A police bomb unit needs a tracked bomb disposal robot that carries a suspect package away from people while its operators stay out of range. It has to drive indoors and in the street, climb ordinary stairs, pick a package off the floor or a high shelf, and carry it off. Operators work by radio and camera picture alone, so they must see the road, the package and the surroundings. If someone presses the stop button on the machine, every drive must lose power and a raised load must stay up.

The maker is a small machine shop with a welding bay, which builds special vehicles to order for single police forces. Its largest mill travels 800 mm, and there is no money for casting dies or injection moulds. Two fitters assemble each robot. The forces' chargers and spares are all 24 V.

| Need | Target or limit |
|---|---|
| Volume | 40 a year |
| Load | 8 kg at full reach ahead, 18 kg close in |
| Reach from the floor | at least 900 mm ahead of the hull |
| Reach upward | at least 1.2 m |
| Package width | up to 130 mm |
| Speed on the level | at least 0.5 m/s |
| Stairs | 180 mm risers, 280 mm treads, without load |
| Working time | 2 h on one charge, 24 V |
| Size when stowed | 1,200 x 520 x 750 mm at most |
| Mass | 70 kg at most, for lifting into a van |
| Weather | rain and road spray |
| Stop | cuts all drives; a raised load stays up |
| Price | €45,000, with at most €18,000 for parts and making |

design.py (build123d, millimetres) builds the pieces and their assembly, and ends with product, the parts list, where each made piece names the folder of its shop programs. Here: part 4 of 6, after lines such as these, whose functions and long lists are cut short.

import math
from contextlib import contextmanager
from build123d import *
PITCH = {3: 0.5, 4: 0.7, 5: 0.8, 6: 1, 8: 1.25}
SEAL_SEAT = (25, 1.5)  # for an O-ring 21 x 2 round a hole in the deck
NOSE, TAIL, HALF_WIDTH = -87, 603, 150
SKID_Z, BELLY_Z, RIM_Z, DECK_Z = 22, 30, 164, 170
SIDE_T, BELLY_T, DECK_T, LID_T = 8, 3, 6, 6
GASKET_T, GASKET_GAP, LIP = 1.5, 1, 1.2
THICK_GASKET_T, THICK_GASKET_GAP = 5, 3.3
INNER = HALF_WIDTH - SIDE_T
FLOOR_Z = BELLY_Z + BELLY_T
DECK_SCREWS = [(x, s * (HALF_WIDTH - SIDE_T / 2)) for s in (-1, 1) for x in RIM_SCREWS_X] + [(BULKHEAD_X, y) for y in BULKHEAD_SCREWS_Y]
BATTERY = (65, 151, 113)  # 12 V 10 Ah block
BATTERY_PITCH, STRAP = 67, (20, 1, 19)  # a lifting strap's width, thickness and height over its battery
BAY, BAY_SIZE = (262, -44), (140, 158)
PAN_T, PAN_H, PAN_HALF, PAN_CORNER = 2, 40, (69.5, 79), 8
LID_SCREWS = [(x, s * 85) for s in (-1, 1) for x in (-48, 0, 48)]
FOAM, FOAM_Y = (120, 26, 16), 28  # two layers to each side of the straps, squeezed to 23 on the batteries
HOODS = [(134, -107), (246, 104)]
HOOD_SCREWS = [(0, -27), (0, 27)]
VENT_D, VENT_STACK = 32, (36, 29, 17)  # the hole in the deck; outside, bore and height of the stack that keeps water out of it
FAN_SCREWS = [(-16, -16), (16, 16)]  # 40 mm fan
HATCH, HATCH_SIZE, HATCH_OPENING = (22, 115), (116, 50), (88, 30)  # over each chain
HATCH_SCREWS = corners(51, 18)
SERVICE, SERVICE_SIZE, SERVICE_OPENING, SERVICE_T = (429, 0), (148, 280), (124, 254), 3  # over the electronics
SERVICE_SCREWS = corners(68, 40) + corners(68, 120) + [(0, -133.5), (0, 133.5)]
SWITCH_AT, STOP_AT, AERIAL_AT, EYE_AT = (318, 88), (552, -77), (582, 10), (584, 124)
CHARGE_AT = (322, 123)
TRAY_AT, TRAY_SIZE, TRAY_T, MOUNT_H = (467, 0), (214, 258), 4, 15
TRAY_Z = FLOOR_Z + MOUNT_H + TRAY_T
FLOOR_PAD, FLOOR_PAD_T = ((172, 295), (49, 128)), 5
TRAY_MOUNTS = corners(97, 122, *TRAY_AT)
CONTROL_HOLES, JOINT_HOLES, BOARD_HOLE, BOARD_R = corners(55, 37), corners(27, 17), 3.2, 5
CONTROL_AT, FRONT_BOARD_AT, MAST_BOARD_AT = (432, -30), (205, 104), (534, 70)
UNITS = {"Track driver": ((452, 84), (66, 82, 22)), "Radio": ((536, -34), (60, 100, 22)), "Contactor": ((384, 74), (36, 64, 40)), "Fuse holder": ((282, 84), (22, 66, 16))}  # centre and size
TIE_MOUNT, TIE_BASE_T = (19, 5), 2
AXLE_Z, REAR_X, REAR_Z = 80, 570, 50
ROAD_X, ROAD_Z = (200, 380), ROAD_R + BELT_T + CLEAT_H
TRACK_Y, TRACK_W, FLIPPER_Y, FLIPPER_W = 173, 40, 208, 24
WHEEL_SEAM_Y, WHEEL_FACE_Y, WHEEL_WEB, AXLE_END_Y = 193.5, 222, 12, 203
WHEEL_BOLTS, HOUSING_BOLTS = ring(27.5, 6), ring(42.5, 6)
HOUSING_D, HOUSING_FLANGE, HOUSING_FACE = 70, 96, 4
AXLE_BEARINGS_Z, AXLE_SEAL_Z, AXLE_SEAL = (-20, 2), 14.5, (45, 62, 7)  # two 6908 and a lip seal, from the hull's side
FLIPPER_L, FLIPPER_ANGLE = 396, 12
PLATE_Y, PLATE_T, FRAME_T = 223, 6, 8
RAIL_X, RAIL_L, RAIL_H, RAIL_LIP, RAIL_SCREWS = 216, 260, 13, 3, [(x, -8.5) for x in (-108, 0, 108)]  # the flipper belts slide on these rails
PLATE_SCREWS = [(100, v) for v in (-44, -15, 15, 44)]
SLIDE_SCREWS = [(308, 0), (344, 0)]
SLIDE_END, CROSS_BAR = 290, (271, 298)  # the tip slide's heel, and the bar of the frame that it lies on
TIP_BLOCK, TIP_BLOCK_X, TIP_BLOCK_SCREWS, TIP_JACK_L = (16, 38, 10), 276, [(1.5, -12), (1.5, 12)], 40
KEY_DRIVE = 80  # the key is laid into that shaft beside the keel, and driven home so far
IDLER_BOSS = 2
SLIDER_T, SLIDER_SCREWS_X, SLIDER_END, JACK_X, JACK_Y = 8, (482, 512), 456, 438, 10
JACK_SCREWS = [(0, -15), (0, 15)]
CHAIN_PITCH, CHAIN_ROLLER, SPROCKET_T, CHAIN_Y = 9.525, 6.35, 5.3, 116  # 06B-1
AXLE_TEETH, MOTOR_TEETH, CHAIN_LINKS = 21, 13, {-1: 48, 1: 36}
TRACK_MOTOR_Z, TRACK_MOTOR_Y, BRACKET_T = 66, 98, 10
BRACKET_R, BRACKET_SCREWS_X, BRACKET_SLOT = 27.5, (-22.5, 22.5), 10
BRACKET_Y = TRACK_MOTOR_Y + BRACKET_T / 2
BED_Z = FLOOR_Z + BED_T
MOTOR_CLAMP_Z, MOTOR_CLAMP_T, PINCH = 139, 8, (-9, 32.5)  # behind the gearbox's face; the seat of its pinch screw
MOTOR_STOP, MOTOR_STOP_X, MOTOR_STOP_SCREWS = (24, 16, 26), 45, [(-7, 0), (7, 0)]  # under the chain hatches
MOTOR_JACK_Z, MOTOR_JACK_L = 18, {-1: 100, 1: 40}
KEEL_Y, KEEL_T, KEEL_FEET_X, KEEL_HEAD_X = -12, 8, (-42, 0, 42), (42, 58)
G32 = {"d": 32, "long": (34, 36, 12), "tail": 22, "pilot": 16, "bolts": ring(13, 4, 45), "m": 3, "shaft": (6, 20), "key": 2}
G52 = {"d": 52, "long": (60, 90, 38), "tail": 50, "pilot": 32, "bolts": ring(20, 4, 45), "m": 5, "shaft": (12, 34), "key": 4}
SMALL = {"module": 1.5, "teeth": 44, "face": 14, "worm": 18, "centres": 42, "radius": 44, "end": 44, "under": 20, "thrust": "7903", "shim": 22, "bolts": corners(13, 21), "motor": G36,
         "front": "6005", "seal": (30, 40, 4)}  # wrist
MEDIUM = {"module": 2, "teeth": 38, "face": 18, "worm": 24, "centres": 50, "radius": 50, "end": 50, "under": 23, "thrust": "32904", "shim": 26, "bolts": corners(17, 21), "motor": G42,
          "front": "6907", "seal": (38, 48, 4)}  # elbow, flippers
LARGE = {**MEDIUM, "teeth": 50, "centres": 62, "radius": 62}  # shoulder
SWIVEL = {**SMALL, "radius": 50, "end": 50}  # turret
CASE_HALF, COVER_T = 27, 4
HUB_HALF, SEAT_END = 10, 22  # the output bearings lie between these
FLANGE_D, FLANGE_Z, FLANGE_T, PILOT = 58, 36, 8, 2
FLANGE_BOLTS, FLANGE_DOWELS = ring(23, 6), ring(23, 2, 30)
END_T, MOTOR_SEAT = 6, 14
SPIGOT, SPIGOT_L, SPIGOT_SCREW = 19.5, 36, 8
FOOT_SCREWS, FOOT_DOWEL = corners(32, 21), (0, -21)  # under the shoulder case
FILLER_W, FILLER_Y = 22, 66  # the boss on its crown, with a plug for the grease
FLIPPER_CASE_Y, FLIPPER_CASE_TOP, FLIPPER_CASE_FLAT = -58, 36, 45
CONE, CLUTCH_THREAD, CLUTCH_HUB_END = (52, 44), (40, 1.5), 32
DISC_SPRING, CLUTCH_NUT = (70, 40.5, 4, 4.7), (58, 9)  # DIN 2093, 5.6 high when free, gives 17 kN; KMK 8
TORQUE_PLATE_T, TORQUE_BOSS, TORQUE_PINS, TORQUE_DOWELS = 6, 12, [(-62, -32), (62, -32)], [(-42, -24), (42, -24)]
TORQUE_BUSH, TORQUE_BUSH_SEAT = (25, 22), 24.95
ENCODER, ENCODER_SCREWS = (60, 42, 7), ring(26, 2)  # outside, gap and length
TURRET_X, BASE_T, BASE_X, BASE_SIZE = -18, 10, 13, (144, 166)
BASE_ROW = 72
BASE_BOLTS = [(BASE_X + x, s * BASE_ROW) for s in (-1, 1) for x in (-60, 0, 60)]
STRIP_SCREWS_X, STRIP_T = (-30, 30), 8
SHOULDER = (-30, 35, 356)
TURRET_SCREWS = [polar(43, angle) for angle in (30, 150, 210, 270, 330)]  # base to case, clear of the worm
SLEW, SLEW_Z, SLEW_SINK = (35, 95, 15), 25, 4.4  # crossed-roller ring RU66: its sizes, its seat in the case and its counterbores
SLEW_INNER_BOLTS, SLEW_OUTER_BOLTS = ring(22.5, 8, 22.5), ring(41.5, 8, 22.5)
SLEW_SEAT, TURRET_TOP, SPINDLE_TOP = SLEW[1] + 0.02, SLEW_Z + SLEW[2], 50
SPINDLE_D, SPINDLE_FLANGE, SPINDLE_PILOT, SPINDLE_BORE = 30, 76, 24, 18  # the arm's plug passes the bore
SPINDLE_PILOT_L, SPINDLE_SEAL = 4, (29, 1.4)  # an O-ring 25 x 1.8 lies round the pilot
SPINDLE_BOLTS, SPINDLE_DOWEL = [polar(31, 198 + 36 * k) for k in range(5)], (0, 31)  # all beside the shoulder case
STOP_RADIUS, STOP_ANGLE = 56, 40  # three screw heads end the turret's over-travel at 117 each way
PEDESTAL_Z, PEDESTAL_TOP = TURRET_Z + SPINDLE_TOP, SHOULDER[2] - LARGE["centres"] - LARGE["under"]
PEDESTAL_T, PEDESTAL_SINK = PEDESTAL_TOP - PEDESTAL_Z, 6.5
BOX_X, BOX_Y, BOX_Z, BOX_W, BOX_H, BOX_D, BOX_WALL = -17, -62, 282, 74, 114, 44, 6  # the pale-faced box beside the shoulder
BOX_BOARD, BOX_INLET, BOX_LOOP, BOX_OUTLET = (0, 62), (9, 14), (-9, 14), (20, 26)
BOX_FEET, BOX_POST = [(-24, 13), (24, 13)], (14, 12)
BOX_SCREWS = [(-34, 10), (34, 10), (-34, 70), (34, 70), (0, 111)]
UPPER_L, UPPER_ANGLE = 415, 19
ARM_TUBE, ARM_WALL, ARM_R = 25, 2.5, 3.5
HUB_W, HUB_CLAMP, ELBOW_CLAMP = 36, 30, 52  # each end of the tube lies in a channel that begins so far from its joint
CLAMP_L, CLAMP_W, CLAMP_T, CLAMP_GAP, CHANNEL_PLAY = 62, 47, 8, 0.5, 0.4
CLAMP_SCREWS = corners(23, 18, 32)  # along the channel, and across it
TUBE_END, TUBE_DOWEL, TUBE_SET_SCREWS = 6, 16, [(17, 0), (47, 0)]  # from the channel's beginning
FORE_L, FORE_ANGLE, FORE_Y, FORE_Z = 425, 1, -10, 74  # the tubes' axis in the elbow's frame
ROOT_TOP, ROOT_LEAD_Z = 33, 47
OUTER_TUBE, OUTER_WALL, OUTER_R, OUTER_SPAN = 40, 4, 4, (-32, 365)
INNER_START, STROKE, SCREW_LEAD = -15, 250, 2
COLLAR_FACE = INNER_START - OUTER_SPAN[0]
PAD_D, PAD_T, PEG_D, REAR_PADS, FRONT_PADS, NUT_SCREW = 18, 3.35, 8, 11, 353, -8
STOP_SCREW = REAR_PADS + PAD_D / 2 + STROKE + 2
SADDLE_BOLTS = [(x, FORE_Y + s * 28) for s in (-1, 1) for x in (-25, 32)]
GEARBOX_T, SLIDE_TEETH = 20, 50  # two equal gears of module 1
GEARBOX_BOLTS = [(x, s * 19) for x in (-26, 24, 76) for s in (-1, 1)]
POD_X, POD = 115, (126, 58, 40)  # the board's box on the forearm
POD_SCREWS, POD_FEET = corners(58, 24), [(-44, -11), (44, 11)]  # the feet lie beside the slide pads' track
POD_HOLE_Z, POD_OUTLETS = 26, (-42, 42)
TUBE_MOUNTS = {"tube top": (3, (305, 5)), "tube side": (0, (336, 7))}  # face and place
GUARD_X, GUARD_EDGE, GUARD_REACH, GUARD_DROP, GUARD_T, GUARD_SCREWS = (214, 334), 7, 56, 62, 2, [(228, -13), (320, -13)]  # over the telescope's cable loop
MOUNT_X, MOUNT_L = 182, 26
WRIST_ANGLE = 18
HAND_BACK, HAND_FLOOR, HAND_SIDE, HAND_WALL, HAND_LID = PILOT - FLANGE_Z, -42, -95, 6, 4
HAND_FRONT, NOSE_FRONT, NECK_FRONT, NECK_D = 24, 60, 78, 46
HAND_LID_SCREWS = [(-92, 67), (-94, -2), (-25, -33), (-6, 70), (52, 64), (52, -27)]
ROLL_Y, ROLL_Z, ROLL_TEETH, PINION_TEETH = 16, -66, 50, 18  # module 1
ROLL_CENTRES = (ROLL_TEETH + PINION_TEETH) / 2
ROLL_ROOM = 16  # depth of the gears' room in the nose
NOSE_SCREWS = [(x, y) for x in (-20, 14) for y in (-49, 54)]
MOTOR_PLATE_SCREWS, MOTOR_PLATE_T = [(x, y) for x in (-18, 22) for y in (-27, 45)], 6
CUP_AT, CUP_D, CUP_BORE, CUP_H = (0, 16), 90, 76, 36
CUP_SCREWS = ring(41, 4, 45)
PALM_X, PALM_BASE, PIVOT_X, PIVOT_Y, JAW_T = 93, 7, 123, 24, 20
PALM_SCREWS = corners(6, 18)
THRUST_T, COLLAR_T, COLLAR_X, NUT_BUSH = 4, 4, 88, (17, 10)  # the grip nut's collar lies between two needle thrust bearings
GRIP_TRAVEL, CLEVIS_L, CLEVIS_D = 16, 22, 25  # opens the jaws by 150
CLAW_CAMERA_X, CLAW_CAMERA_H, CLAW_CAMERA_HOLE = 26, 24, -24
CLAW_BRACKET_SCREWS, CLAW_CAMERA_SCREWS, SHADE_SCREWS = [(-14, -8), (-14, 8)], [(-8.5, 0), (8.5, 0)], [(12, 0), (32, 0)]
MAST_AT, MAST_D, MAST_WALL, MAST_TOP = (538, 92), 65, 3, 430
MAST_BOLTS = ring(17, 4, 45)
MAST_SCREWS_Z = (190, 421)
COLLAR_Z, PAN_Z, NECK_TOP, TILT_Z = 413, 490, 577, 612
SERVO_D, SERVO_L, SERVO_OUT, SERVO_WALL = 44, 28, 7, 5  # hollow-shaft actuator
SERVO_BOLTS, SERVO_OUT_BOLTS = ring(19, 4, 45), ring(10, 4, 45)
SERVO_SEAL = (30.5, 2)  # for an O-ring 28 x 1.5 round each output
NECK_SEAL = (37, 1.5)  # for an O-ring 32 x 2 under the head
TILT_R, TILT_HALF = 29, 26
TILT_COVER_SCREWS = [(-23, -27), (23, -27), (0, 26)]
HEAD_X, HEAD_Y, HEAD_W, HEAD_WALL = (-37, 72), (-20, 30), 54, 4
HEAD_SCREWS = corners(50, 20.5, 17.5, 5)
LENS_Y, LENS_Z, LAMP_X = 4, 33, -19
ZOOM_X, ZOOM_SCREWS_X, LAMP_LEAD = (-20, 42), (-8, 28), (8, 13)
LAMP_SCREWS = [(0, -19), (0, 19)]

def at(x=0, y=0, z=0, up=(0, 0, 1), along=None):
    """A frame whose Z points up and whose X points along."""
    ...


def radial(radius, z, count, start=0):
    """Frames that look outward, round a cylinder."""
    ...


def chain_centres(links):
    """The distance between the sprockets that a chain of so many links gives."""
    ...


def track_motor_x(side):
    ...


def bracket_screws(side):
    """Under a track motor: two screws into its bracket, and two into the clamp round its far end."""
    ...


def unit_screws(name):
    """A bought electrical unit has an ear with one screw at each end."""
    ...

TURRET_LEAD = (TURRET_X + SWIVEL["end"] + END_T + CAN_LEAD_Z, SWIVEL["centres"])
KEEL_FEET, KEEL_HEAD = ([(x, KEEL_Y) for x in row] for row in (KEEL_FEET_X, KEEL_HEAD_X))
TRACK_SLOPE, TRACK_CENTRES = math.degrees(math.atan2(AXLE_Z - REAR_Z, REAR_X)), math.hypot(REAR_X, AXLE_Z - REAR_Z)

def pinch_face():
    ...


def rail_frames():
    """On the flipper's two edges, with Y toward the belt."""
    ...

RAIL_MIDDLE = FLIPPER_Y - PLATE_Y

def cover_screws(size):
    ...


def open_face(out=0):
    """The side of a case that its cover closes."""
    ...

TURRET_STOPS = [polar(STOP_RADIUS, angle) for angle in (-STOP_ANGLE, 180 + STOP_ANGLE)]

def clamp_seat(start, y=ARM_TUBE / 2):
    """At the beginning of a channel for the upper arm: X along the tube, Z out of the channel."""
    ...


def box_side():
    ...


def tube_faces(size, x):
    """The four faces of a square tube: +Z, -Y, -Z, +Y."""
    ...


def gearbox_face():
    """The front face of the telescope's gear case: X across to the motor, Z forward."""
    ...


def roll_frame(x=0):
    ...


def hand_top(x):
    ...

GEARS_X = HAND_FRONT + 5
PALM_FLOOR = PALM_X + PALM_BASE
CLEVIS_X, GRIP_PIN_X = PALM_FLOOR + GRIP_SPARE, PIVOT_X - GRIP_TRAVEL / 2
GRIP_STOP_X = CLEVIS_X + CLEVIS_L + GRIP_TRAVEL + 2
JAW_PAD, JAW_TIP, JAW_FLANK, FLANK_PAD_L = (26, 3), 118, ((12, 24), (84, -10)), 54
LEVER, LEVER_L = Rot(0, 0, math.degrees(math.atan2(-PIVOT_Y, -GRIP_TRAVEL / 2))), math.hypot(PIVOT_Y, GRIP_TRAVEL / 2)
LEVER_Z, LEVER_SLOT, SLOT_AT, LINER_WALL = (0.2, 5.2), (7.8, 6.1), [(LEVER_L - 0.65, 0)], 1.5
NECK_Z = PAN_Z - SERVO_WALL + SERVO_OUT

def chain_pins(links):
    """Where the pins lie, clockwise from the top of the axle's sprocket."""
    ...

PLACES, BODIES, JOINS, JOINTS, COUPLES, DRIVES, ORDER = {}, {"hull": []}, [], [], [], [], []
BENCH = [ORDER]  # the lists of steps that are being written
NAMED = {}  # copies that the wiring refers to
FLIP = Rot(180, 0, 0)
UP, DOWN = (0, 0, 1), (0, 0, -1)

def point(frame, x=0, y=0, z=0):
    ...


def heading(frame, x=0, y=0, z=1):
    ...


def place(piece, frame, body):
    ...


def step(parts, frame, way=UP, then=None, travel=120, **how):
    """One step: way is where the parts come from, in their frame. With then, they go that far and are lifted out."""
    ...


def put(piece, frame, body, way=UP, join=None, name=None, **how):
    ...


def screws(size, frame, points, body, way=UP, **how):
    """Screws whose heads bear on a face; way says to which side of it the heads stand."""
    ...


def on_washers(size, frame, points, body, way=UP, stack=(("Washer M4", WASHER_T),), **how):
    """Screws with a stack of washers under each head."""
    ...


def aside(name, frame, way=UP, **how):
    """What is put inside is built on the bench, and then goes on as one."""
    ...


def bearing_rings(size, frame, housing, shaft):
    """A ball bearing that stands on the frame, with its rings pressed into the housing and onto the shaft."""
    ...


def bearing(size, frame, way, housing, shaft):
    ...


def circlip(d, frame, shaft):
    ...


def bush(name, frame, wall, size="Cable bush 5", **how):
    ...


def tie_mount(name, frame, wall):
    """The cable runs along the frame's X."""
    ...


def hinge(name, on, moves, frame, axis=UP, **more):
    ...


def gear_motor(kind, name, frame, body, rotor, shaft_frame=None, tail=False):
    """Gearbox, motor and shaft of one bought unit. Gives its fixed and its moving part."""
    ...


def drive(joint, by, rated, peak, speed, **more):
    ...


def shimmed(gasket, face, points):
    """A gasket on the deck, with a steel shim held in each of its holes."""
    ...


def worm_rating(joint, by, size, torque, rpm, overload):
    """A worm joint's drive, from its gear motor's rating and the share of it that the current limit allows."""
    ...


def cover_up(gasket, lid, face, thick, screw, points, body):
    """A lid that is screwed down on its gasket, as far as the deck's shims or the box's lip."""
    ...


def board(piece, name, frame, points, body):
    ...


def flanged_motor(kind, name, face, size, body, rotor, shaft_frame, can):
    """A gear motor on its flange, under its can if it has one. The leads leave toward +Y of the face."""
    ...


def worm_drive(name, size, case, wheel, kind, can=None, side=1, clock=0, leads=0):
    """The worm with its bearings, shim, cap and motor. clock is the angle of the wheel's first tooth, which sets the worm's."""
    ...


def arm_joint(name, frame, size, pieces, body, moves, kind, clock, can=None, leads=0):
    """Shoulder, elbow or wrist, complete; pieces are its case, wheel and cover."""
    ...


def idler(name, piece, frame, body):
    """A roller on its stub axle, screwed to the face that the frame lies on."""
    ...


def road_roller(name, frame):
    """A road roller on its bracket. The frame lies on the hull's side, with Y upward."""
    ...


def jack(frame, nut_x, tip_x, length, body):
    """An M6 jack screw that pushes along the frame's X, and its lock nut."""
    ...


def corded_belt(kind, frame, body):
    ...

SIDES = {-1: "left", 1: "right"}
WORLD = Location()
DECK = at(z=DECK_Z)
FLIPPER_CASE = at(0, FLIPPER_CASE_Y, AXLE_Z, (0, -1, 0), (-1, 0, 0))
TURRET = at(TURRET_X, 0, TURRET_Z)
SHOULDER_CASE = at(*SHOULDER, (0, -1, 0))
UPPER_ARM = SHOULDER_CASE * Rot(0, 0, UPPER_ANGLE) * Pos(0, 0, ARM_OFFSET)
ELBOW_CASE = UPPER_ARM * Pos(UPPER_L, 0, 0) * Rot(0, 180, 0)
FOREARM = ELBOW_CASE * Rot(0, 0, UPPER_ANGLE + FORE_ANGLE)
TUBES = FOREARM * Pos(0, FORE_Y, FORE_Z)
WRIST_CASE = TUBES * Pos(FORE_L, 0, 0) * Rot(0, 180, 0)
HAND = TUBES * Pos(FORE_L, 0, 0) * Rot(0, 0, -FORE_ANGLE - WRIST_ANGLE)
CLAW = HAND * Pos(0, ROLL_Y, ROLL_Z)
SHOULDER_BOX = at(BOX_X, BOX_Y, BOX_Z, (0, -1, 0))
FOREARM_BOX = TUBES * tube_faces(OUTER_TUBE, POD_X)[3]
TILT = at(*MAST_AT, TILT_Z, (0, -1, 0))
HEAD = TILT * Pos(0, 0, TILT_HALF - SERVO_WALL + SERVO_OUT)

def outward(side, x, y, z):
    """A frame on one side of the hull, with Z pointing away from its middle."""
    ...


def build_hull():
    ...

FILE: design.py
def build_flipper_drive():
    frame, clock = FLIPPER_CASE, -FLIPPER_ANGLE - 90
    keyed, plate_face = frame * Rot(0, 0, clock), frame * open_face(TORQUE_PLATE_T)
    with aside("flipper drive", WORLD, (1, 0, 0), then=3):
        hub, plate = place("Clutch hub", keyed, "flippers"), place("Torque plate", frame, "hull")
        case = put("Flipper case", frame, "hull")
        bearing("6807", frame * Pos(0, 0, CLUTCH_HUB_END - 7), DOWN, case, hub)
        with aside("clutch", frame, DOWN):
            step([hub], frame)
            wheel = put("Flipper worm wheel", keyed, "flippers")
            put("Disc spring", keyed * Pos(0, 0, HUB_HALF), "flippers")
            put("Clutch nut", keyed * Pos(0, 0, HUB_HALF + DISC_SPRING[3]), "flippers")
        bearing("6807", frame * Pos(0, 0, -SEAT_END), DOWN, plate, hub)
        unit = worm_drive("flippers", MEDIUM, case, wheel, "Flipper", side=-1, clock=clock)
        for p in TORQUE_DOWELS:
            put("Dowel 6x16", frame * Pos(*p, -CASE_HALF - TORQUE_PLATE_T), "hull", DOWN, join=(case, "press"))
        step([plate], frame, DOWN)
        screws("Cap screw M4x12", plate_face, cover_screws(MEDIUM), "hull")
        sensor = [place("Flipper encoder stator", plate_face, "hull"), place("Flipper encoder rotor", plate_face, "flippers")]
        JOINS.append([sensor[1], hub, "glue"])  # retaining compound
        step(sensor, plate_face)
        screws("Sunk screw M3x12", plate_face * Pos(0, 0, ENCODER[2]), ENCODER_SCREWS, "hull")
        pins = frame * Pos(0, 0, -CASE_HALF - TORQUE_BOSS - TORQUE_BUSH[1])
        with aside("keel", frame, DOWN):
            keel = put("Keel", at(0, KEEL_Y + KEEL_T / 2, AXLE_Z, (0, -1, 0)), "hull")
            for p in TORQUE_PINS:
                put("Torque bush", pins * Pos(*p), "hull", DOWN, join=(keel, "press"))
        on_washers("Cap screw M8x35", pins, TORQUE_PINS, "hull", DOWN, [("Washer M8", 1.6)])
    on_washers("Button screw M5x12", at(z=BELLY_Z), KEEL_FEET, "hull", DOWN, [("Bonded seal M5", 1)])
    shaft = put("Flipper shaft", keyed * at(0, 0, FLIPPER_CASE_Y, (1, 0, 0), UP), "flippers", (1, 0, 0))
    key = place("Key 8x7x50", keyed * radial(8.5, 0, 1)[0], "flippers")
    ORDER.append({"put": [key], "path": [heading(keyed, 0, 0, -KEY_DRIVE), heading(keyed, 150, 0, 0)]})
    JOINS.extend([[key, shaft, "press"], [key, hub, "press"]])  # tight in both keyways
    hinge("flippers", "hull", "flippers", frame, DOWN, range=[-42, 78])
    COUPLES[-1]["ratio"] *= -1  # this joint counts against its case's Z
    worm_rating("flippers", unit, MEDIUM, 15, 40, 1.15)


def build_track_drive(side):
    name, axle_frame = f"{SIDES[side]} track", outward(side, 0, HALF_WIDTH, AXLE_Z)
    motor_x, rotor, links = track_motor_x(side), f"{name} rotor", CHAIN_LINKS[side]
    run = at(0, side * (CHAIN_Y + SPROCKET_T / 2), AXLE_Z, (0, -1, 0), (motor_x, 0, TRACK_MOTOR_Z - AXLE_Z))
    pins, centres = chain_pins(links), chain_centres(links)
    last = max(pins, key=lambda p: p.X)
    big = outward(side, 0, CHAIN_Y, AXLE_Z) * Rot(0, 0, 180)
    small = at(motor_x, side * CHAIN_Y, TRACK_MOTOR_Z, (0, side, 0), heading(run, last.X - centres, last.Y, 0))
    keyed = big * Pos(0, 0, HALF_WIDTH - CHAIN_Y)
    with aside(f"{name} axle", axle_frame):
        axle = place("Front axle", keyed, name)
        housing = put("Axle housing", axle_frame, "hull")
        inboard, outboard = (axle_frame * Pos(0, 0, z) for z in AXLE_BEARINGS_Z)
        bearing("6908", outboard, UP, housing, axle)
        put("Axle seal", axle_frame * Pos(0, 0, AXLE_SEAL_Z), "hull", join=(housing, "press"))
        step([axle], axle_frame)  # a sleeve through the empty seat backs the inner ring
        bearing("6908", inboard, DOWN, housing, axle)  # pressed on both its rings at once
        put("Key 6x6x14", big * radial(16.5, 7, 1)[0], name)
        put("Shaft O-ring", outward(side, 0, AXLE_END_Y - 23, AXLE_Z), name)
        put("Flipper bush", outward(side, 0, AXLE_END_Y, AXLE_Z), name, join=(axle, "press"))
    NAMED[f"{name} axle"] = axle
    screws("Cap screw M4x12", axle_frame * Pos(0, 0, HOUSING_FACE), HOUSING_BOLTS, "hull")
    sprocket = put("Axle sprocket", big, name, DOWN, then=30)
    put("Circlip 40", big * FLIP, name, join=(axle, "snap"), then=20)
    face = at(motor_x, side * TRACK_MOTOR_Y, TRACK_MOTOR_Z, (0, side, 0), (-side, 0, 0))
    with aside(f"{name} motor", WORLD):
        put("Motor bracket", face, "hull")
        unit = gear_motor("Track", name, face, "hull", rotor, small * Pos(0, 0, TRACK_MOTOR_Y - CHAIN_Y), tail=True)
        screws("Button screw M5x16", face * Pos(0, 0, BRACKET_T), G52["bolts"], "hull")
        pinion = put("Motor sprocket", small, rotor)
        put("Set screw M4x8", small * at(0, 14, 12.5, (0, 1, 0)), rotor)
        far = face * Pos(0, 0, -MOTOR_CLAMP_Z)
        put("Motor clamp", far, "hull", DOWN, join=(unit[0].replace("gearbox", "motor"), "clamp"))
        screws("Cap screw M4x18", far * pinch_face(), [(0, 0)], "hull")
    on_washers("Button screw M5x20", at(z=BELLY_Z), bracket_screws(side), "hull", DOWN, [("Slot seal", 0.5), ("Large washer M5", 1), ("Bonded seal M5", 1)])
    stop = at(MOTOR_STOP_X, side * BRACKET_Y, BED_Z)
    with aside(f"{name} stop", WORLD):
        put("Motor stop", stop, "hull")
        jack(stop * Pos(0, 0, MOTOR_JACK_Z), -MOTOR_STOP[0] / 2, motor_x - BRACKET_R - MOTOR_STOP_X, MOTOR_JACK_L[side], "hull")
    on_washers("Button screw M5x20", stop * Pos(0, 0, BELLY_Z - BED_Z), MOTOR_STOP_SCREWS, "hull", DOWN, [("Bonded seal M5", 1)])
    chain = put(f"{SIDES[side].title()} chain", run, "hull", in_place="opened")
    hinge(name, "hull", name, Pos(axle_frame.position), (0, -1, 0))
    hinge(rotor, "hull", rotor, Pos(face.position), (0, -1, 0))
    COUPLES.append({"follows": rotor, "drive": name, "between": [pinion, sprocket], "belt": chain})
    drive(name, unit, 17, 35, 464, brake=True)  # 2.15 km/h


def build_running_gear(side):
    name, word = f"{SIDES[side]} track", SIDES[side]
    rollers = [(f"{word} road roller {k + 1}", x) for k, x in enumerate(ROAD_X)]
    idlers = {roller_name: road_roller(roller_name, at(x, side * HALF_WIDTH, ROAD_Z, (0, side, 0), (-side, 0, 0))) for roller_name, x in rollers}
    slider = outward(side, REAR_X, HALF_WIDTH, REAR_Z)
    put("Tension slider", slider, "hull")
    screws("Button screw M6x16", slider * Pos(0, 0, SLIDER_T), [(x - REAR_X, 0) for x in SLIDER_SCREWS_X], "hull")
    block = outward(side, JACK_X, HALF_WIDTH, REAR_Z)
    with aside(f"{word} jack", block):
        put("Jack block", block, "hull")
        put("Nut M8", block * at(-8, 0, JACK_Y, (-1, 0, 0)), "hull")
        put("Jack screw", block * at(SLIDER_END - 40 - JACK_X, 0, JACK_Y, (-1, 0, 0)), "hull")
    screws("Cap screw M5x20", block * Pos(0, 0, 2 * JACK_Y - 7.5), JACK_SCREWS, "hull")
    idlers[f"{word} rear wheel"] = idler(f"{word} rear wheel", "Rear wheel", slider * Pos(0, 0, SLIDER_T + IDLER_BOSS), "hull")
    seam = outward(side, 0, WHEEL_SEAM_Y, AXLE_Z)
    wheel = put("Drive wheel", seam, name)
    track = corded_belt("Main", at(0, side * TRACK_Y, AXLE_Z, (0, -1, 0)) * Rot(0, 0, -TRACK_SLOPE), "hull")  # slipped on from the side with the jack screw slack
    with aside(f"{word} flipper wheel", seam):
        outer_wheel = put("Flipper wheel", seam, name)
        put("Belt guide", seam, name, DOWN)
    screws("Cap screw M5x30", outward(side, 0, AXLE_END_Y, AXLE_Z), WHEEL_BOLTS, name)
    COUPLES.extend({"follows": follower, "drive": name, "between": [copy, wheel], "belt": track} for follower, copy in idlers.items())
    flipper = outward(side, 0, PLATE_Y, AXLE_Z) * Rot(0, 0, 180 + side * FLIPPER_ANGLE)
    with aside(f"{word} flipper", flipper):
        put("Flipper frame", flipper, "flippers")
        for rail in rail_frames():
            put("Slide rail", flipper * rail, "flippers", DOWN)
            screws("Button screw M4x25", flipper * rail * Pos(0, 0, RAIL_MIDDLE - FLIPPER_W / 2), RAIL_SCREWS, "flippers", DOWN)
        put("Flipper plate", flipper, "flippers", join=("Flipper shaft-1", "press"))
        put("Tip slide", flipper * Pos(FLIPPER_L, 0), "flippers")
        screws("Button screw M6x12", flipper * Pos(0, 0, PLATE_T), PLATE_SCREWS + SLIDE_SCREWS, "flippers")
        block = flipper * Pos(TIP_BLOCK_X, 0)
        with aside(f"{word} tip jack", block):
            put("Tip block", block, "flippers")
            jack(block * Pos(0, 0, TIP_BLOCK[2] / 2), -TIP_BLOCK[0] / 2, SLIDE_END - TIP_BLOCK_X, TIP_JACK_L, "flippers")
        screws("Sunk screw M5x20", block * Pos(0, 0, TIP_BLOCK[2]), TIP_BLOCK_SCREWS, "flippers")
        tip = idler(f"{word} tip roller", "Tip roller", flipper * Pos(FLIPPER_L, 0, -IDLER_BOSS) * FLIP, "flippers")
    put("Shaft washer", flipper * Pos(0, 0, PLATE_T), "flippers")
    screws("Button screw M6x16", flipper * Pos(0, 0, PLATE_T + 1.5), [(0, 0)], "flippers")
    band = corded_belt("Flipper", flipper * Pos(0, 0, RAIL_MIDDLE) * (FLIP if side > 0 else Pos()), "flippers")  # slipped on with the tip slide slack
    COUPLES.append({"follows": f"{word} tip roller", "drive": name, "between": [tip, outer_wheel], "belt": band})


def build_electrics():
    def fit(name, z):
        put(name, at(*UNITS[name][0], z), "hull")
        on_washers("Button screw M4x8", at(*UNITS[name][0], z + 3), unit_screws(name), "hull")

    with aside("tray", WORLD):
        put("Electronics tray", at(*TRAY_AT, TRAY_Z), "hull")
        step([place("Rubber mount", at(*p, FLOOR_Z), "hull") for p in TRAY_MOUNTS], WORLD, DOWN)
        screws("Button screw M4x8", at(z=TRAY_Z), TRAY_MOUNTS, "hull")
        for name in ("Track driver", "Radio", "Contactor"):
            fit(name, TRAY_Z)
        board("Control board", "control board", at(*CONTROL_AT, TRAY_Z), CONTROL_HOLES, "hull")
        board("Joint board", "mast board", at(*MAST_BOARD_AT, TRAY_Z), JOINT_HOLES, "hull")
    on_washers("Button screw M4x8", at(z=BELLY_Z), TRAY_MOUNTS, "hull", DOWN, [("Bonded seal M4", 1)])
    board("Joint board", "front board", at(*FRONT_BOARD_AT, FLOOR_Z + FLOOR_PAD_T), JOINT_HOLES, "hull")
    fit("Fuse holder", FLOOR_Z + FLOOR_PAD_T)
    for side in SIDES:
        walls = [at(-side * PAN_HALF[0], 0, PAN_H / 2, (side, 0, 0))] + [at(s * BATTERY_PITCH / 2, -side * PAN_HALF[1], PAN_H / 2, (0, side, 0)) for s in SIDES]
        for wall in walls:
            put("Pan liner", at(*BAY, FLOOR_Z) * wall, "hull", join=("Battery pan-1", "glue"), then=10)
    for name, x in (("pan rear", 308), ("pan front", 245)):
        tie_mount(name, at(x, BAY[1] + PAN_HALF[1] + PAN_T, 62, (0, 1, 0)), "Battery pan-1")
    for name, x, z in (("power rear", 295, 86), ("power front", 215, 86), ("side rear", 295, 116), ("side front", 175, 116), ("over chain", 105, 138), ("side top", 295, 138)):
        tie_mount(name, at(x, -INNER, z, (0, 1, 0)), "Hull side-1")
    for name, x in (("side right", 218), ("mast", 524), ("pan", 550)):
        tie_mount(name, at(x, INNER, 105, (0, -1, 0), UP), "Right hull side-1")
    tie_mount("keel", at(62, KEEL_Y + KEEL_T / 2, 142, (0, 1, 0)), "Keel-1")
    tie_mount("flipper case", at(0, FLIPPER_CASE_Y - CASE_HALF, 140, (0, -1, 0)), "Flipper case-1")
    tie_mount("tray", at(530, -108, TRAY_Z), "Electronics tray-1")


def build_deck():
    under = DECK * Pos(0, 0, -DECK_T)
    put("Deck gasket", at(z=RIM_Z - THICK_GASKET_GAP), "hull", join=("Seal ledge-1", "glue"))
    with aside("deck", WORLD):
        deck = put("Deck", DECK, "hull")
        for side in (-1, 1):
            row = Pos(TURRET_X + BASE_X, side * BASE_ROW)
            put("Nut strip", under * row, "hull", DOWN)
            screws("Sunk screw M4x12", DECK * row, [(x, 0) for x in STRIP_SCREWS_X], "hull")
            cover_up("Hatch gasket", "Chain hatch", DECK * Pos(HATCH[0], side * HATCH[1]), LID_T, "Button screw M4x12", HATCH_SCREWS, "hull")
            eye = Pos(EYE_AT[0], side * EYE_AT[1])
            put("Eye bolt", DECK * eye, "hull")
            put("Nut M6", under * eye * FLIP, "hull")
        put("Fan", under * Pos(*HOODS[0]), "hull", DOWN)
        screws("Cap screw M3x16", under * Pos(*HOODS[0], -10), FAN_SCREWS, "hull", DOWN)
        for hood in HOODS:
            stack = put("Vent stack", DECK * Pos(*hood), "hull", join=(deck, "glue"))
            put("Vent filter", DECK * Pos(*hood, VENT_STACK[2]), "hull", join=(stack, "glue"))
            put("Vent hood", DECK * Pos(*hood), "hull")
            screws("Cap screw M4x12", DECK * Pos(*hood, 6), HOOD_SCREWS, "hull")
        put("Main switch body", DECK * Pos(*SWITCH_AT), "hull", DOWN)
        put("Main switch knob", DECK * Pos(*SWITCH_AT), "hull")
        put("Stop button", DECK * Pos(*STOP_AT), "hull")
        put("Charging socket", DECK * Pos(*CHARGE_AT), "hull")
        step([place(part, DECK * Pos(*AERIAL_AT), "hull") for part in ("Aerial base", "Aerial rod")], DECK)
        step([place("Panel nut", under * Pos(*p) * FLIP, "hull") for p in (STOP_AT, AERIAL_AT, CHARGE_AT)], DECK, DOWN)
        bush("deck bush", DECK * Pos(*TURRET_LEAD), deck, "Deck bush")
    screws("Button screw M4x16", DECK, DECK_SCREWS, "hull")


def build_turret():
    frame, flange = TURRET * Rot(0, 0, 180), TURRET * Pos(0, 0, SPINDLE_TOP)
    with aside("turret", WORLD):
        case = put("Base case", frame, "hull")
        step([place(f"Slewing bearing {which} ring", TURRET * Pos(0, 0, SLEW_Z), body) for which, body in (("outer", "hull"), ("inner", "turret"))], TURRET)
        screws("Cap screw M4x18", TURRET * Pos(0, 0, TURRET_TOP - SLEW_SINK), SLEW_OUTER_BOLTS, "hull")
        screws("Cap screw M8x12", frame * Pos(0, 0, TURRET_TOP), TURRET_STOPS, "hull")
        spindle = put("Turret spindle", TURRET, "turret")
        screws("Cap screw M4x18", flange * Pos(0, 0, -SLEW_SINK), SLEW_INNER_BOLTS, "turret")
        put("Dowel 6x16", flange * Pos(*SPINDLE_DOWEL, -8.5), "turret", join=(spindle, "glue"))
        put("Key 8x7x18", TURRET * radial(SPINDLE_D / 2 - 4, 0, 1)[0], "turret", path=[[6, 0, 0], [0, 0, -60]])
        wheel = put("Turret worm wheel", TURRET, "turret", DOWN)
        circlip(SPINDLE_D, TURRET * Pos(0, 0, -HUB_HALF) * FLIP, spindle)
        unit = worm_drive("turret", SWIVEL, case, wheel, "Swing", "Turret can", side=-1, clock=180)
        with aside("turret base", TURRET, DOWN):
            base = put("Turret base", TURRET, "hull")
            put("Joint seal", TURRET * Pos(0, 0, -CASE_HALF), "hull", join=(base, "press"))
        screws("Sunk screw M6x20", frame * open_face(BASE_T), TURRET_SCREWS, "hull")
        put("O-ring", DECK * Pos(TURRET_X, 0, SEAL_SEAT[1] / 2), "hull", DOWN)
    screws("Cap screw M8x25", DECK * Pos(TURRET_X, 0, BASE_T), BASE_BOLTS, "hull")
    screws("Cap screw M5x30", DECK * Pos(0, 0, BASE_T), KEEL_HEAD, "hull")
    # The reach limit is fixed, and holds with an empty claw too: the controller always reckons with the rated 8 kg. By the absolute encoders it stops every joint
    # before the centre of mass comes within 40 of the tracks' edge. On the level, with the flippers down, that is full reach within 30 degrees of the front,
    # 850 at 45 degrees, 650 at 60 and 500 at the side; a slope shortens it. For up to 18 kg the operator selects a heavy lift, in which the telescope stays in:
    # a reach of 900 within 15 degrees of the front with the flippers down, and of 300 otherwise. The controller also keeps the arm off hull, camera and mast.
    hinge("turret", "hull", "turret", TURRET, range=[-90, 90])
    worm_rating("turret", unit, SWIVEL, 2.8, 110, 1.3)


def tube_dowel(frame, start, channel):
    put("Dowel 6x16", frame * clamp_seat(start + TUBE_DOWEL, -HUB_W / 2), "upper arm", join=(channel, "press"))


def clamp_tube(frame, start):
    """Closes a channel over the upper arm's tube, which is left bare there."""
    top = frame * clamp_seat(start)
    screws("Set screw M5x8", frame * Pos(start, 0, ARM_TUBE / 2 + 8), TUBE_SET_SCREWS, "upper arm")
    put("Arm clamp", top, "upper arm", join=("Upper arm-1", "clamp"))
    screws("Button screw M6x20", top * Pos(0, 0, CLAMP_T), CLAMP_SCREWS, "upper arm")

def build_shoulder():
    flange = TURRET * Pos(0, 0, SPINDLE_TOP)
    put("Shaft O-ring", flange * Pos(0, 0, SPINDLE_SEAL[1] / 2), "turret")
    with aside("pedestal", WORLD):
        pedestal = put("Pedestal", flange, "turret")
        screws("Cap screw M8x12", flange, [(0, -STOP_RADIUS)], "turret", DOWN)
        sole = at(*SHOULDER[:2], PEDESTAL_Z + PEDESTAL_SINK, DOWN)
        put("Dowel 6x16", at(SHOULDER[0] + FOOT_DOWEL[0], SHOULDER[1] - FOOT_DOWEL[1], PEDESTAL_TOP - 8), "turret", join=(pedestal, "press"))
        bush("turret bush", flange * Pos(0, 0, PEDESTAL_T), pedestal, "Long bush 5")
        with aside("shoulder", WORLD):
            unit = arm_joint("shoulder", SHOULDER_CASE, LARGE, ("Shoulder case", "Shoulder worm wheel", "Shoulder cover"), "turret", "upper arm", "Shoulder", UPPER_ANGLE + 30)
            bush("filler", SHOULDER_CASE * at(0, FILLER_Y, 0, (0, 1, 0)), "Shoulder case-1", "Grease plug")
        screws("Cap screw M6x20", sole, FOOT_SCREWS, "turret")
    screws("Cap screw M6x16", flange * Pos(0, 0, PEDESTAL_T - PEDESTAL_SINK), SPINDLE_BOLTS, "turret")
    hinge("shoulder", "turret", "upper arm", SHOULDER_CASE, range=[-4, 151])
    worm_rating("shoulder", unit, LARGE, 15, 40, 1.15)
    with aside("upper arm", UPPER_ARM):
        hub = put("Shoulder hub", UPPER_ARM * Pos(0, 0, -HUB_W / 2), "upper arm")
        tube_dowel(UPPER_ARM, HUB_CLAMP, hub)
        put("Upper arm", UPPER_ARM, "upper arm", (0, 1, 0))
        clamp_tube(UPPER_ARM, HUB_CLAMP)
    screws("Cap screw M6x20", SHOULDER_CASE * Rot(0, 0, UPPER_ANGLE + 30) * Pos(0, 0, FLANGE_Z + 12.5), FLANGE_BOLTS, "upper arm")
    with aside("shoulder box", SHOULDER_BOX):
        box = put("Shoulder box", SHOULDER_BOX, "turret")
        bush("shoulder inlet", SHOULDER_BOX * Pos(*BOX_INLET) * FLIP, box, "Long bush 5")
        bush("shoulder outlet", SHOULDER_BOX * box_side(), box, "Long bush 5")
        bush("shoulder loop", SHOULDER_BOX * Pos(*BOX_LOOP) * FLIP, box, "Long bush 7")
        board("Joint board", "shoulder board", SHOULDER_BOX * at(*BOX_BOARD, BOX_WALL, along=(0, -1, 0)), JOINT_HOLES, "turret")
    screws("Cap screw M5x16", SHOULDER_BOX * Pos(0, 0, BOX_WALL), BOX_FEET, "turret")


def build_elbow():
    with aside("elbow", UPPER_ARM, (0, -1, 0), travel=60):
        unit = arm_joint("elbow", ELBOW_CASE, MEDIUM, ("Elbow case", "Elbow worm wheel", "Elbow cover"), "upper arm", "forearm", "Lift", UPPER_ANGLE + FORE_ANGLE)
        tube_dowel(ELBOW_CASE, ELBOW_CLAMP, "Elbow case-1")
    clamp_tube(ELBOW_CASE, ELBOW_CLAMP)
    bush("root bush", FOREARM * at(0, ROOT_TOP, ROOT_LEAD_Z, (0, 1, 0)), put("Forearm root", FOREARM, "forearm"), "Long bush 5")
    screws("Cap screw M6x12", FOREARM * Pos(0, 0, FLANGE_Z + 5), FLANGE_BOLTS, "forearm")
    hinge("elbow", "upper arm", "forearm", ELBOW_CASE, range=[0, 160], after={"shoulder": 60})  # the shoulder lifts it clear of the mast first
    worm_rating("elbow", unit, MEDIUM, 12, 50, 1.15)


def build_forearm():
    face = FOREARM * gearbox_face()
    with aside("telescope", FOREARM):
        outer = put("Outer tube", TUBES, "forearm")
        for wall in tube_faces(OUTER_TUBE - 2 * OUTER_WALL, FRONT_PADS):
            button = place("Slide pad", TUBES * wall * FLIP, "forearm")
            JOINS.append([button, outer, "press"])
            BENCH[-1].append({"put": [button], "path": [heading(TUBES * wall, 0, 0, -3), heading(TUBES, 40, 0, 0)]})
        with aside("inner tube", TUBES, (-1, 0, 0)):
            inner = put("Inner tube", TUBES, "slide")
            nut = put("Lead nut", face * Pos(0, 0, COLLAR_FACE), "slide", DOWN)
            on_washers("Button screw M4x8", [TUBES * f for f in tube_faces(ARM_TUBE, NUT_SCREW)[::2]], [(0, 0)], "slide")
            NAMED["stop pad"] = [put("Slide pad", TUBES * wall, "slide", join=(inner, "press")) for wall in tube_faces(ARM_TUBE, REAR_PADS)][2]
        mount = face * Pos(0, 0, MOUNT_X + MOUNT_L - OUTER_SPAN[0]) * FLIP
        put("Tool mount", mount, "forearm", DOWN)
        put("Tube wiper", face * Pos(0, 0, OUTER_SPAN[1] - OUTER_SPAN[0]), "forearm", join=(outer, "glue"))
        NAMED["stop screw"] = on_washers("Button screw M4x8", [TUBES * f for f in tube_faces(OUTER_TUBE, STOP_SCREW)[::2]], [(0, 0)], "forearm")[0]
        screws("Clamp knob", mount * at(-OUTER_TUBE / 2 - 12, 0, MOUNT_L / 2, (-1, 0, 0)), [(-12, 0), (12, 0)], "forearm")
        box = put("Forearm box", FOREARM_BOX, "forearm")
        on_washers("Button screw M4x10", FOREARM_BOX * Pos(0, 0, 5), POD_FEET, "forearm")
        board("Joint board", "forearm board", FOREARM_BOX * Pos(0, 0, 5), JOINT_HOLES, "forearm")
        bush("forearm inlet", FOREARM_BOX * at(-POD[0] / 2, 0, POD_HOLE_Z, (-1, 0, 0)), box, "Long bush 5")
        for x, name, size in zip(POD_OUTLETS, ("telescope outlet", "wrist outlet"), ("Long bush 5", "Long bush 7")):
            bush(name, FOREARM_BOX * at(x, -POD[1] / 2, POD_HOLE_Z, (0, -1, 0)), box, size)
        for name, (side, where) in TUBE_MOUNTS.items():
            saddle = TUBES * tube_faces(OUTER_TUBE, 0)[side] * Pos(*where)
            put("Tie saddle", saddle, "forearm", name=name)
            screws("Button screw M4x6", saddle * Pos(0, 0, TIE_BASE_T), [(0, 0)], "forearm")
    put("Forearm saddle", FOREARM, "forearm", join=(outer, "clamp"))
    screws("Cap screw M5x30", FOREARM * Pos(0, 0, FORE_Z + OUTER_TUBE / 2), SADDLE_BOLTS, "forearm")
    with aside("telescope drive", face, DOWN):
        sleeve = place("Screw sleeve", face, "lead screw")
        case = put("Telescope case", face, "forearm")
        bearing("6000", face * Pos(0, 0, 9), UP, case, sleeve)
        with aside("lead screw", face):  # pressed in by its collar, while a tube through the empty seat backs the inner ring
            screw = put("Lead screw", face, "lead screw", join=(sleeve, "press"))
            step([sleeve], face, DOWN)
        bearing("6000", face * Pos(0, 0, -1), DOWN, case, sleeve)  # pressed on both its rings at once, with case and collar both backed
        motor_face, clock = face * Pos(SLIDE_TEETH, 0), Rot(0, 0, 180 / SLIDE_TEETH)
        unit = flanged_motor("Slide", "telescope", motor_face * Rot(0, 0, 180), SMALL, "forearm", "telescope rotor", motor_face * clock * Pos(0, 0, MOTOR_SEAT) * FLIP, "Motor can")
        wheel = put("Lead screw gear", face * Pos(0, 0, -16), "lead screw", DOWN)
        put("Thin nut M6", face * Pos(0, 0, -16) * FLIP, "lead screw")
        pinion = put("Telescope gear", motor_face * clock * Pos(0, 0, -16), "telescope rotor", DOWN, join=(unit[1], "glue"))  # keyed, with retaining compound
        put("Telescope cover", face * Pos(0, 0, -GEARBOX_T - 2), "forearm", DOWN)
        screws("Button screw M4x10", face * Pos(0, 0, -GEARBOX_T - 2), GEARBOX_BOLTS[4:], "forearm", DOWN)
    screws("Button screw M4x30", face * Pos(0, 0, -GEARBOX_T - 2), GEARBOX_BOLTS[:4], "forearm", DOWN)
    JOINTS.append({"name": "telescope", "type": "slide", "on": "forearm", "moves": "slide", "at": point(TUBES, FRONT_PADS), "axis": heading(face), "range": [0, STROKE]})
    hinge("lead screw", "forearm", "lead screw", face)
    hinge("telescope rotor", "forearm", "telescope rotor", motor_face)
    COUPLES.append({"follows": "lead screw", "drive": "telescope", "ratio": -360 / SCREW_LEAD, "between": [screw, nut], "unit": True})
    COUPLES.append({"follows": "telescope rotor", "drive": "lead screw", "ratio": -1, "between": [pinion, wheel]})
    drive("telescope", unit, 700, 850, 11)
    with aside("wrist", TUBES, (1, 0, 0)):
        unit = arm_joint("wrist", WRIST_CASE, SMALL, ("Arm case", "Small worm wheel", "Arm cover"), "slide", "hand", "Swing", FORE_ANGLE + WRIST_ANGLE, "Turret can", 180)
    JOINS.append(["Arm case-1", inner, "glue"])
    screws("Button screw M5x10", [WRIST_CASE * f for f in tube_faces(ARM_TUBE, SMALL["end"] + SPIGOT_SCREW)[::3]], [(0, 0)], "slide")
    hinge("wrist", "slide", "hand", WRIST_CASE, range=[-90 - FORE_ANGLE - WRIST_ANGLE, 90 - FORE_ANGLE - WRIST_ANGLE], after={"elbow": 30})
    worm_rating("wrist", unit, SMALL, 2.8, 110, 1.3)


def build_claw(spindle_frame, nose):
    """The bare spindle takes its bearings in the nose first, and the claw is built on it."""
    spindle, floor = place("Claw spindle", spindle_frame, "claw"), spindle_frame * Pos(0, 0, COLLAR_X - THRUST_T)
    rear, front = (bearing_rings("6805", spindle_frame * Pos(0, 0, x), nose, spindle) for x in (GEARS_X + 12, NECK_FRONT - 7))
    step(front, spindle_frame)
    with aside("claw", spindle_frame):  # pressed in by its face, while a tube through the empty seat backs the inner ring
        step([spindle], spindle_frame)
        put("Grip bush", floor * Pos(0, 0, -NUT_BUSH[1]), "claw", join=(spindle, "press"))
    step(rear, spindle_frame, DOWN)  # pressed on both its rings at once, with nose and spindle both backed
    step([place("Thrust bearing 15 seat", floor, "claw"), place("Thrust bearing 15 cage", floor * Pos(0, 0, 1), "grip nut")], spindle_frame)
    nut = put("Grip nut", spindle_frame, "grip nut")
    collar = spindle_frame * Pos(0, 0, COLLAR_X + COLLAR_T)
    step([place("Thrust bearing 12 cage", collar, "grip nut"), place("Thrust bearing 12 seat", collar * Pos(0, 0, THRUST_T - 1), "claw")], spindle_frame)
    palm = put("Palm", CLAW, "claw", (1, 0, 0))
    screws("Cap screw M4x12", spindle_frame * Pos(0, 0, PALM_FLOOR - 4), PALM_SCREWS, "claw")
    rod = put("Grip rod", spindle_frame, "grip")
    for name, turn in (("upper jaw", Pos()), ("lower jaw", FLIP)):
        pivot = CLAW * turn * Pos(PIVOT_X, PIVOT_Y)
        heel, toe = (Vector(p) for p in JAW_FLANK)
        flank = (toe - heel).normalized()
        with aside(name, pivot, (0, 1, 0)):
            jaw = put("Jaw", pivot, name)
            put("Jaw liner", pivot * LEVER * Pos(*SLOT_AT[0]), name, join=(jaw, "glue"))
            put("Jaw pad", pivot * at(JAW_TIP, JAW_PAD[1] - PIVOT_Y, 0, (0, -1, 0)), name, join=(jaw, "glue"))
            put("Flank pad", pivot * at(*(toe - flank * 6), (flank.Y, -flank.X, 0), tuple(flank)), name, join=(jaw, "glue"))
        put("Dowel 8x32", pivot * Pos(0, 0, -16), "claw", join=(palm, "glue"))
        hinge(name, "claw", name, pivot, range=[0, 37])
    NAMED["grip pin"] = put("Dowel 6x20", CLAW * Pos(GRIP_PIN_X, 0, -10), "grip", join=(rod, "glue"))
    put("Dowel 4x32", CLAW * Pos(GRIP_STOP_X, 0, -16), "claw", join=(palm, "glue"))
    JOINTS.append({"name": "grip", "type": "slide", "on": "claw", "moves": "grip", "at": point(CLAW, GRIP_PIN_X), "axis": heading(spindle_frame), "range": [0, GRIP_TRAVEL]})
    hinge("grip nut", "claw", "grip nut", spindle_frame * Pos(0, 0, PALM_X - 4))
    COUPLES.append({"follows": "grip nut", "drive": "grip", "ratio": -360 / PITCH[8], "between": [nut, rod]})


def build_hand():
    axis = HAND * roll_frame()
    body = put("Hand body", HAND, "hand", DOWN)
    screws("Button screw M6x12", HAND * Pos(0, 0, HAND_FLOOR), FLANGE_BOLTS[1:], "hand", DOWN)
    with aside("hand drive", axis):
        nose, beside = put("Hand nose", axis, "hand"), Pos(0, ROLL_CENTRES)
        put("Roll bush", axis * beside * Pos(0, 0, HAND_FRONT + ROLL_ROOM), "hand", DOWN, join=(nose, "press"))
        build_claw(axis, nose)
        key = place("Key 4x4x10", axis * radial(10, GEARS_X + 6, 1)[0], "claw")
        BENCH[-1].append({"put": [key], "path": [heading(axis, 4, 0, 0), heading(axis, 0, 0, -40)]})
        wheel = put("Roll gear", axis * Pos(0, 0, GEARS_X), "claw", DOWN)
        circlip(25, axis * Pos(0, 0, GEARS_X) * FLIP, "Claw spindle-1")
        plate = axis * Pos(0, 0, HAND_FRONT)
        clock = Rot(0, 0, -90)  # a tooth of the pinion points at the gap on top of the wheel
        with aside("hand motors", axis, DOWN):
            put("Hand motor plate", plate, "hand")
            grip = gear_motor("Grip", "grip", plate * Pos(0, 0, -MOTOR_PLATE_T), "hand", "grip nut")
            roll = gear_motor("Roll", "roll", plate * beside * Pos(0, 0, -MOTOR_PLATE_T), "hand", "roll rotor", plate * beside * clock * Pos(0, 0, -MOTOR_PLATE_T))
            screws("Sunk screw M3x12", [plate, plate * beside], G32["bolts"], "hand")
            pinion = put("Roll pinion", axis * beside * clock * Pos(0, 0, GEARS_X), "roll rotor", join=(roll[1], "glue"))  # keyed, with retaining compound
        screws("Cap screw M3x12", plate * Pos(0, 0, -MOTOR_PLATE_T), MOTOR_PLATE_SCREWS, "hand", DOWN)
    screws("Cap screw M3x35", axis * Pos(0, 0, NOSE_FRONT - 8), NOSE_SCREWS, "hand")
    hinge("roll", "hand", "claw", axis * Pos(0, 0, NOSE_FRONT))
    hinge("roll rotor", "hand", "roll rotor", plate * beside)
    COUPLES.append({"follows": "roll rotor", "drive": "roll", "ratio": -ROLL_TEETH / PINION_TEETH, "between": [pinion, wheel]})
    drive("roll", roll, 12, 16, 48, brake=True)
    drive("grip", grip, 3500, 4000, 1.5, **{"with": "roll"})
    side = HAND * Pos(0, 0, HAND_SIDE - HAND_LID)
    put("Hand lid", HAND * Pos(0, 0, HAND_SIDE), "hand", DOWN)
    screws("Button screw M3x10", side, HAND_LID_SCREWS, "hand", DOWN)
    board("Joint board", "hand board", side * at(*CUP_AT, 0, DOWN, (0, 1, 0)), JOINT_HOLES, "hand")
    bush("claw camera bush", HAND * hand_top(CLAW_CAMERA_HOLE) * Pos(0, 18), body, "Long bush 5")
    stand = HAND * hand_top(CLAW_CAMERA_X)
    put("Claw camera bracket", stand, "hand")
    screws("Button screw M3x8", stand * Pos(0, 0, 2), CLAW_BRACKET_SCREWS, "hand")
    camera = stand * Pos(0, 0, CLAW_CAMERA_H)
    put("Claw camera", camera, "hand")
    screws("Button screw M3x8", camera * at(-2, up=(-1, 0, 0)), CLAW_CAMERA_SCREWS, "hand")
    put("Sunshade", camera * Pos(0, 0, 12), "hand")
    screws("Button screw M3x8", camera * Pos(0, 0, 16), SHADE_SCREWS, "hand")


def build_mast():
    foot = DECK * Pos(*MAST_AT)
    level = lambda z: at(*MAST_AT, z)
    put("O-ring", foot * Pos(0, 0, SEAL_SEAT[1] / 2), "hull")
    put("Mast foot", foot, "hull")
    screws("Button screw M5x12", foot * Pos(0, 0, 6), MAST_BOLTS, "hull")
    put("Mast tube", foot, "hull", join=("Mast foot-1", "glue"))  # bedded in sealing adhesive; the foot's screws are reached down the tube
    screws("Button screw M4x8", [level(0) * f for f in radial(MAST_D / 2, MAST_SCREWS_Z[0], 4)], [(0, 0)], "hull")

    def servo(name, frame, body, moves, limits, speed):
        unit = [place("Head actuator case", frame, body), place("Head actuator output", frame, moves)]
        put("Head O-ring", frame * Pos(0, 0, SERVO_SEAL[1] / 2), body, DOWN)
        step(unit, frame, DOWN)
        screws("Sunk screw M3x12", frame * Pos(0, 0, SERVO_WALL), SERVO_BOLTS, body)
        hinge(name, body, moves, frame, range=limits)
        drive(name, unit, 1.5, 3, speed)
        NAMED[f"{name} motor"] = unit[0]

    with aside("pan unit", WORLD):
        collar = put("Pan housing", level(COLLAR_Z), "hull")
        put("Mast gasket", level(MAST_TOP + THICK_GASKET_GAP - THICK_GASKET_T), "hull", DOWN, join=(collar, "glue"))
        servo("pan", level(PAN_Z - SERVO_WALL), "hull", "neck", [-180, 180], 40)
    screws("Button screw M3x10", [level(0) * f for f in radial(39, MAST_SCREWS_Z[1], 4)], [(0, 0)], "hull")
    put("Mast neck", level(NECK_Z), "neck")
    screws("Cap screw M3x10", level(NECK_Z + 4), SERVO_OUT_BOLTS, "neck")
    put("Neck O-ring", level(NECK_TOP - NECK_SEAL[1] / 2), "neck")
    with aside("tilt unit", WORLD):
        bush("neck bush", level(NECK_TOP - 12) * FLIP, put("Tilt housing", TILT, "neck"), "Long bush 7")
        servo("tilt", TILT * Pos(0, 0, TILT_HALF - SERVO_WALL), "neck", "head", [-90, 45], 30)
    screws("Button screw M3x10", [level(0) * f for f in radial(21, NECK_TOP - 6, 2)], [(0, 0)], "neck")
    housing = put("Camera housing", HEAD, "head")
    screws("Button screw M3x10", HEAD * Pos(0, 0, HEAD_WALL), SERVO_OUT_BOLTS, "head")
    put("Camera window", HEAD * at(HEAD_X[0], LENS_Y, LENS_Z, (-1, 0, 0)), "head", join=(housing, "glue"))
    roof = HEAD * at(LAMP_X + 2, HEAD_Y[1], HEAD_W / 2, (0, 1, 0))
    bush("lamp bush", roof * Pos(*LAMP_LEAD, -HEAD_WALL) * FLIP, housing, path=[heading(roof, 0, 0, -8), heading(HEAD, 0, 0, 80)])
    tie_mount("head", HEAD * Pos(26, 0, HEAD_WALL), housing)
    put("Zoom camera", HEAD, "head")
    screws("Button screw M3x8", HEAD * at(0, HEAD_Y[0], LENS_Z, (0, -1, 0)), [(x, 0) for x in ZOOM_SCREWS_X], "head")
    put("Head lamp", roof, "head")
    screws("Button screw M3x8", roof * Pos(0, 0, 4), LAMP_SCREWS, "head")


def close_covers():
    cover_up("Shoulder box gasket", "Shoulder box lid", SHOULDER_BOX * Pos(0, 0, BOX_D), 2, "Button screw M3x8", BOX_SCREWS, "turret")
    cover_up("Forearm box gasket", "Forearm box lid", FOREARM_BOX * Pos(0, 0, POD[2]), 2, "Button screw M3x8", POD_SCREWS, "forearm")
    cover_up("Hand cap gasket", "Hand cap", HAND * at(*CUP_AT, HAND_SIDE - HAND_LID, DOWN), CUP_H, "Sunk screw M3x40", CUP_SCREWS, "hand")
    cover_up("Camera gasket", "Camera lid", HEAD * Pos(0, 0, HEAD_W), 2, "Button screw M3x8", HEAD_SCREWS, "head")
    cover_up("Service gasket", "Service hatch", DECK * Pos(*SERVICE), SERVICE_T, "Button screw M4x10", SERVICE_SCREWS, "hull")
    put("Tilt cover", TILT * Pos(0, 0, -TILT_HALF), "neck", DOWN)
    screws("Button screw M3x8", TILT * Pos(0, 0, -TILT_HALF - 2), TILT_COVER_SCREWS, "neck", DOWN)
    put("Loop guard", TUBES, "forearm", (0, 1, 0))
    screws("Button screw M4x6", TUBES * tube_faces(OUTER_TUBE + 2 * GUARD_T, 0)[3], GUARD_SCREWS, "forearm")
    for side, word in ((-1, "front"), (1, "rear")):
        stand = at(BAY[0] + side * BATTERY_PITCH / 2, BAY[1], FLOOR_Z + PAN_T)
        with aside(f"{word} battery", WORLD, path=[[BATTERY[0], 0, 0]] * (side < 0) + [[0, 0, 140]]):
            put("Battery strap", stand, "hull", join=(put("Battery", stand, "hull"), "glue"))
    lid = DECK * Pos(*BAY, GASKET_GAP)
    shimmed("Lid gasket", DECK * Pos(*BAY), LID_SCREWS)
    with aside("battery lid", WORLD, path=[[0, 0, 8], [0, -34, 0], [0, 0, 80]]):
        cover = put("Battery lid", lid, "hull")
        squeeze = (2 * FOAM[2] - (lid.position.Z - FLOOR_Z - PAN_T - BATTERY[2])) / 2
        for y in (-FOAM_Y, FOAM_Y):
            above = cover
            for layer in range(2):
                above = put("Battery pad", lid * Pos(0, y, -layer * (FOAM[2] - squeeze)), "hull", DOWN, join=(above, "glue"))
    screws("Button screw M4x12", lid * Pos(0, 0, LID_T), LID_SCREWS, "hull", travel=60)


def build_robot():
    build_hull()
    for side in SIDES:
        build_track_drive(side)
    build_flipper_drive()
    for side in SIDES:
        build_running_gear(side)
    for stage in (build_electrics, build_deck, build_turret, build_shoulder, build_elbow, build_forearm, build_hand, build_mast, close_covers):
        stage()
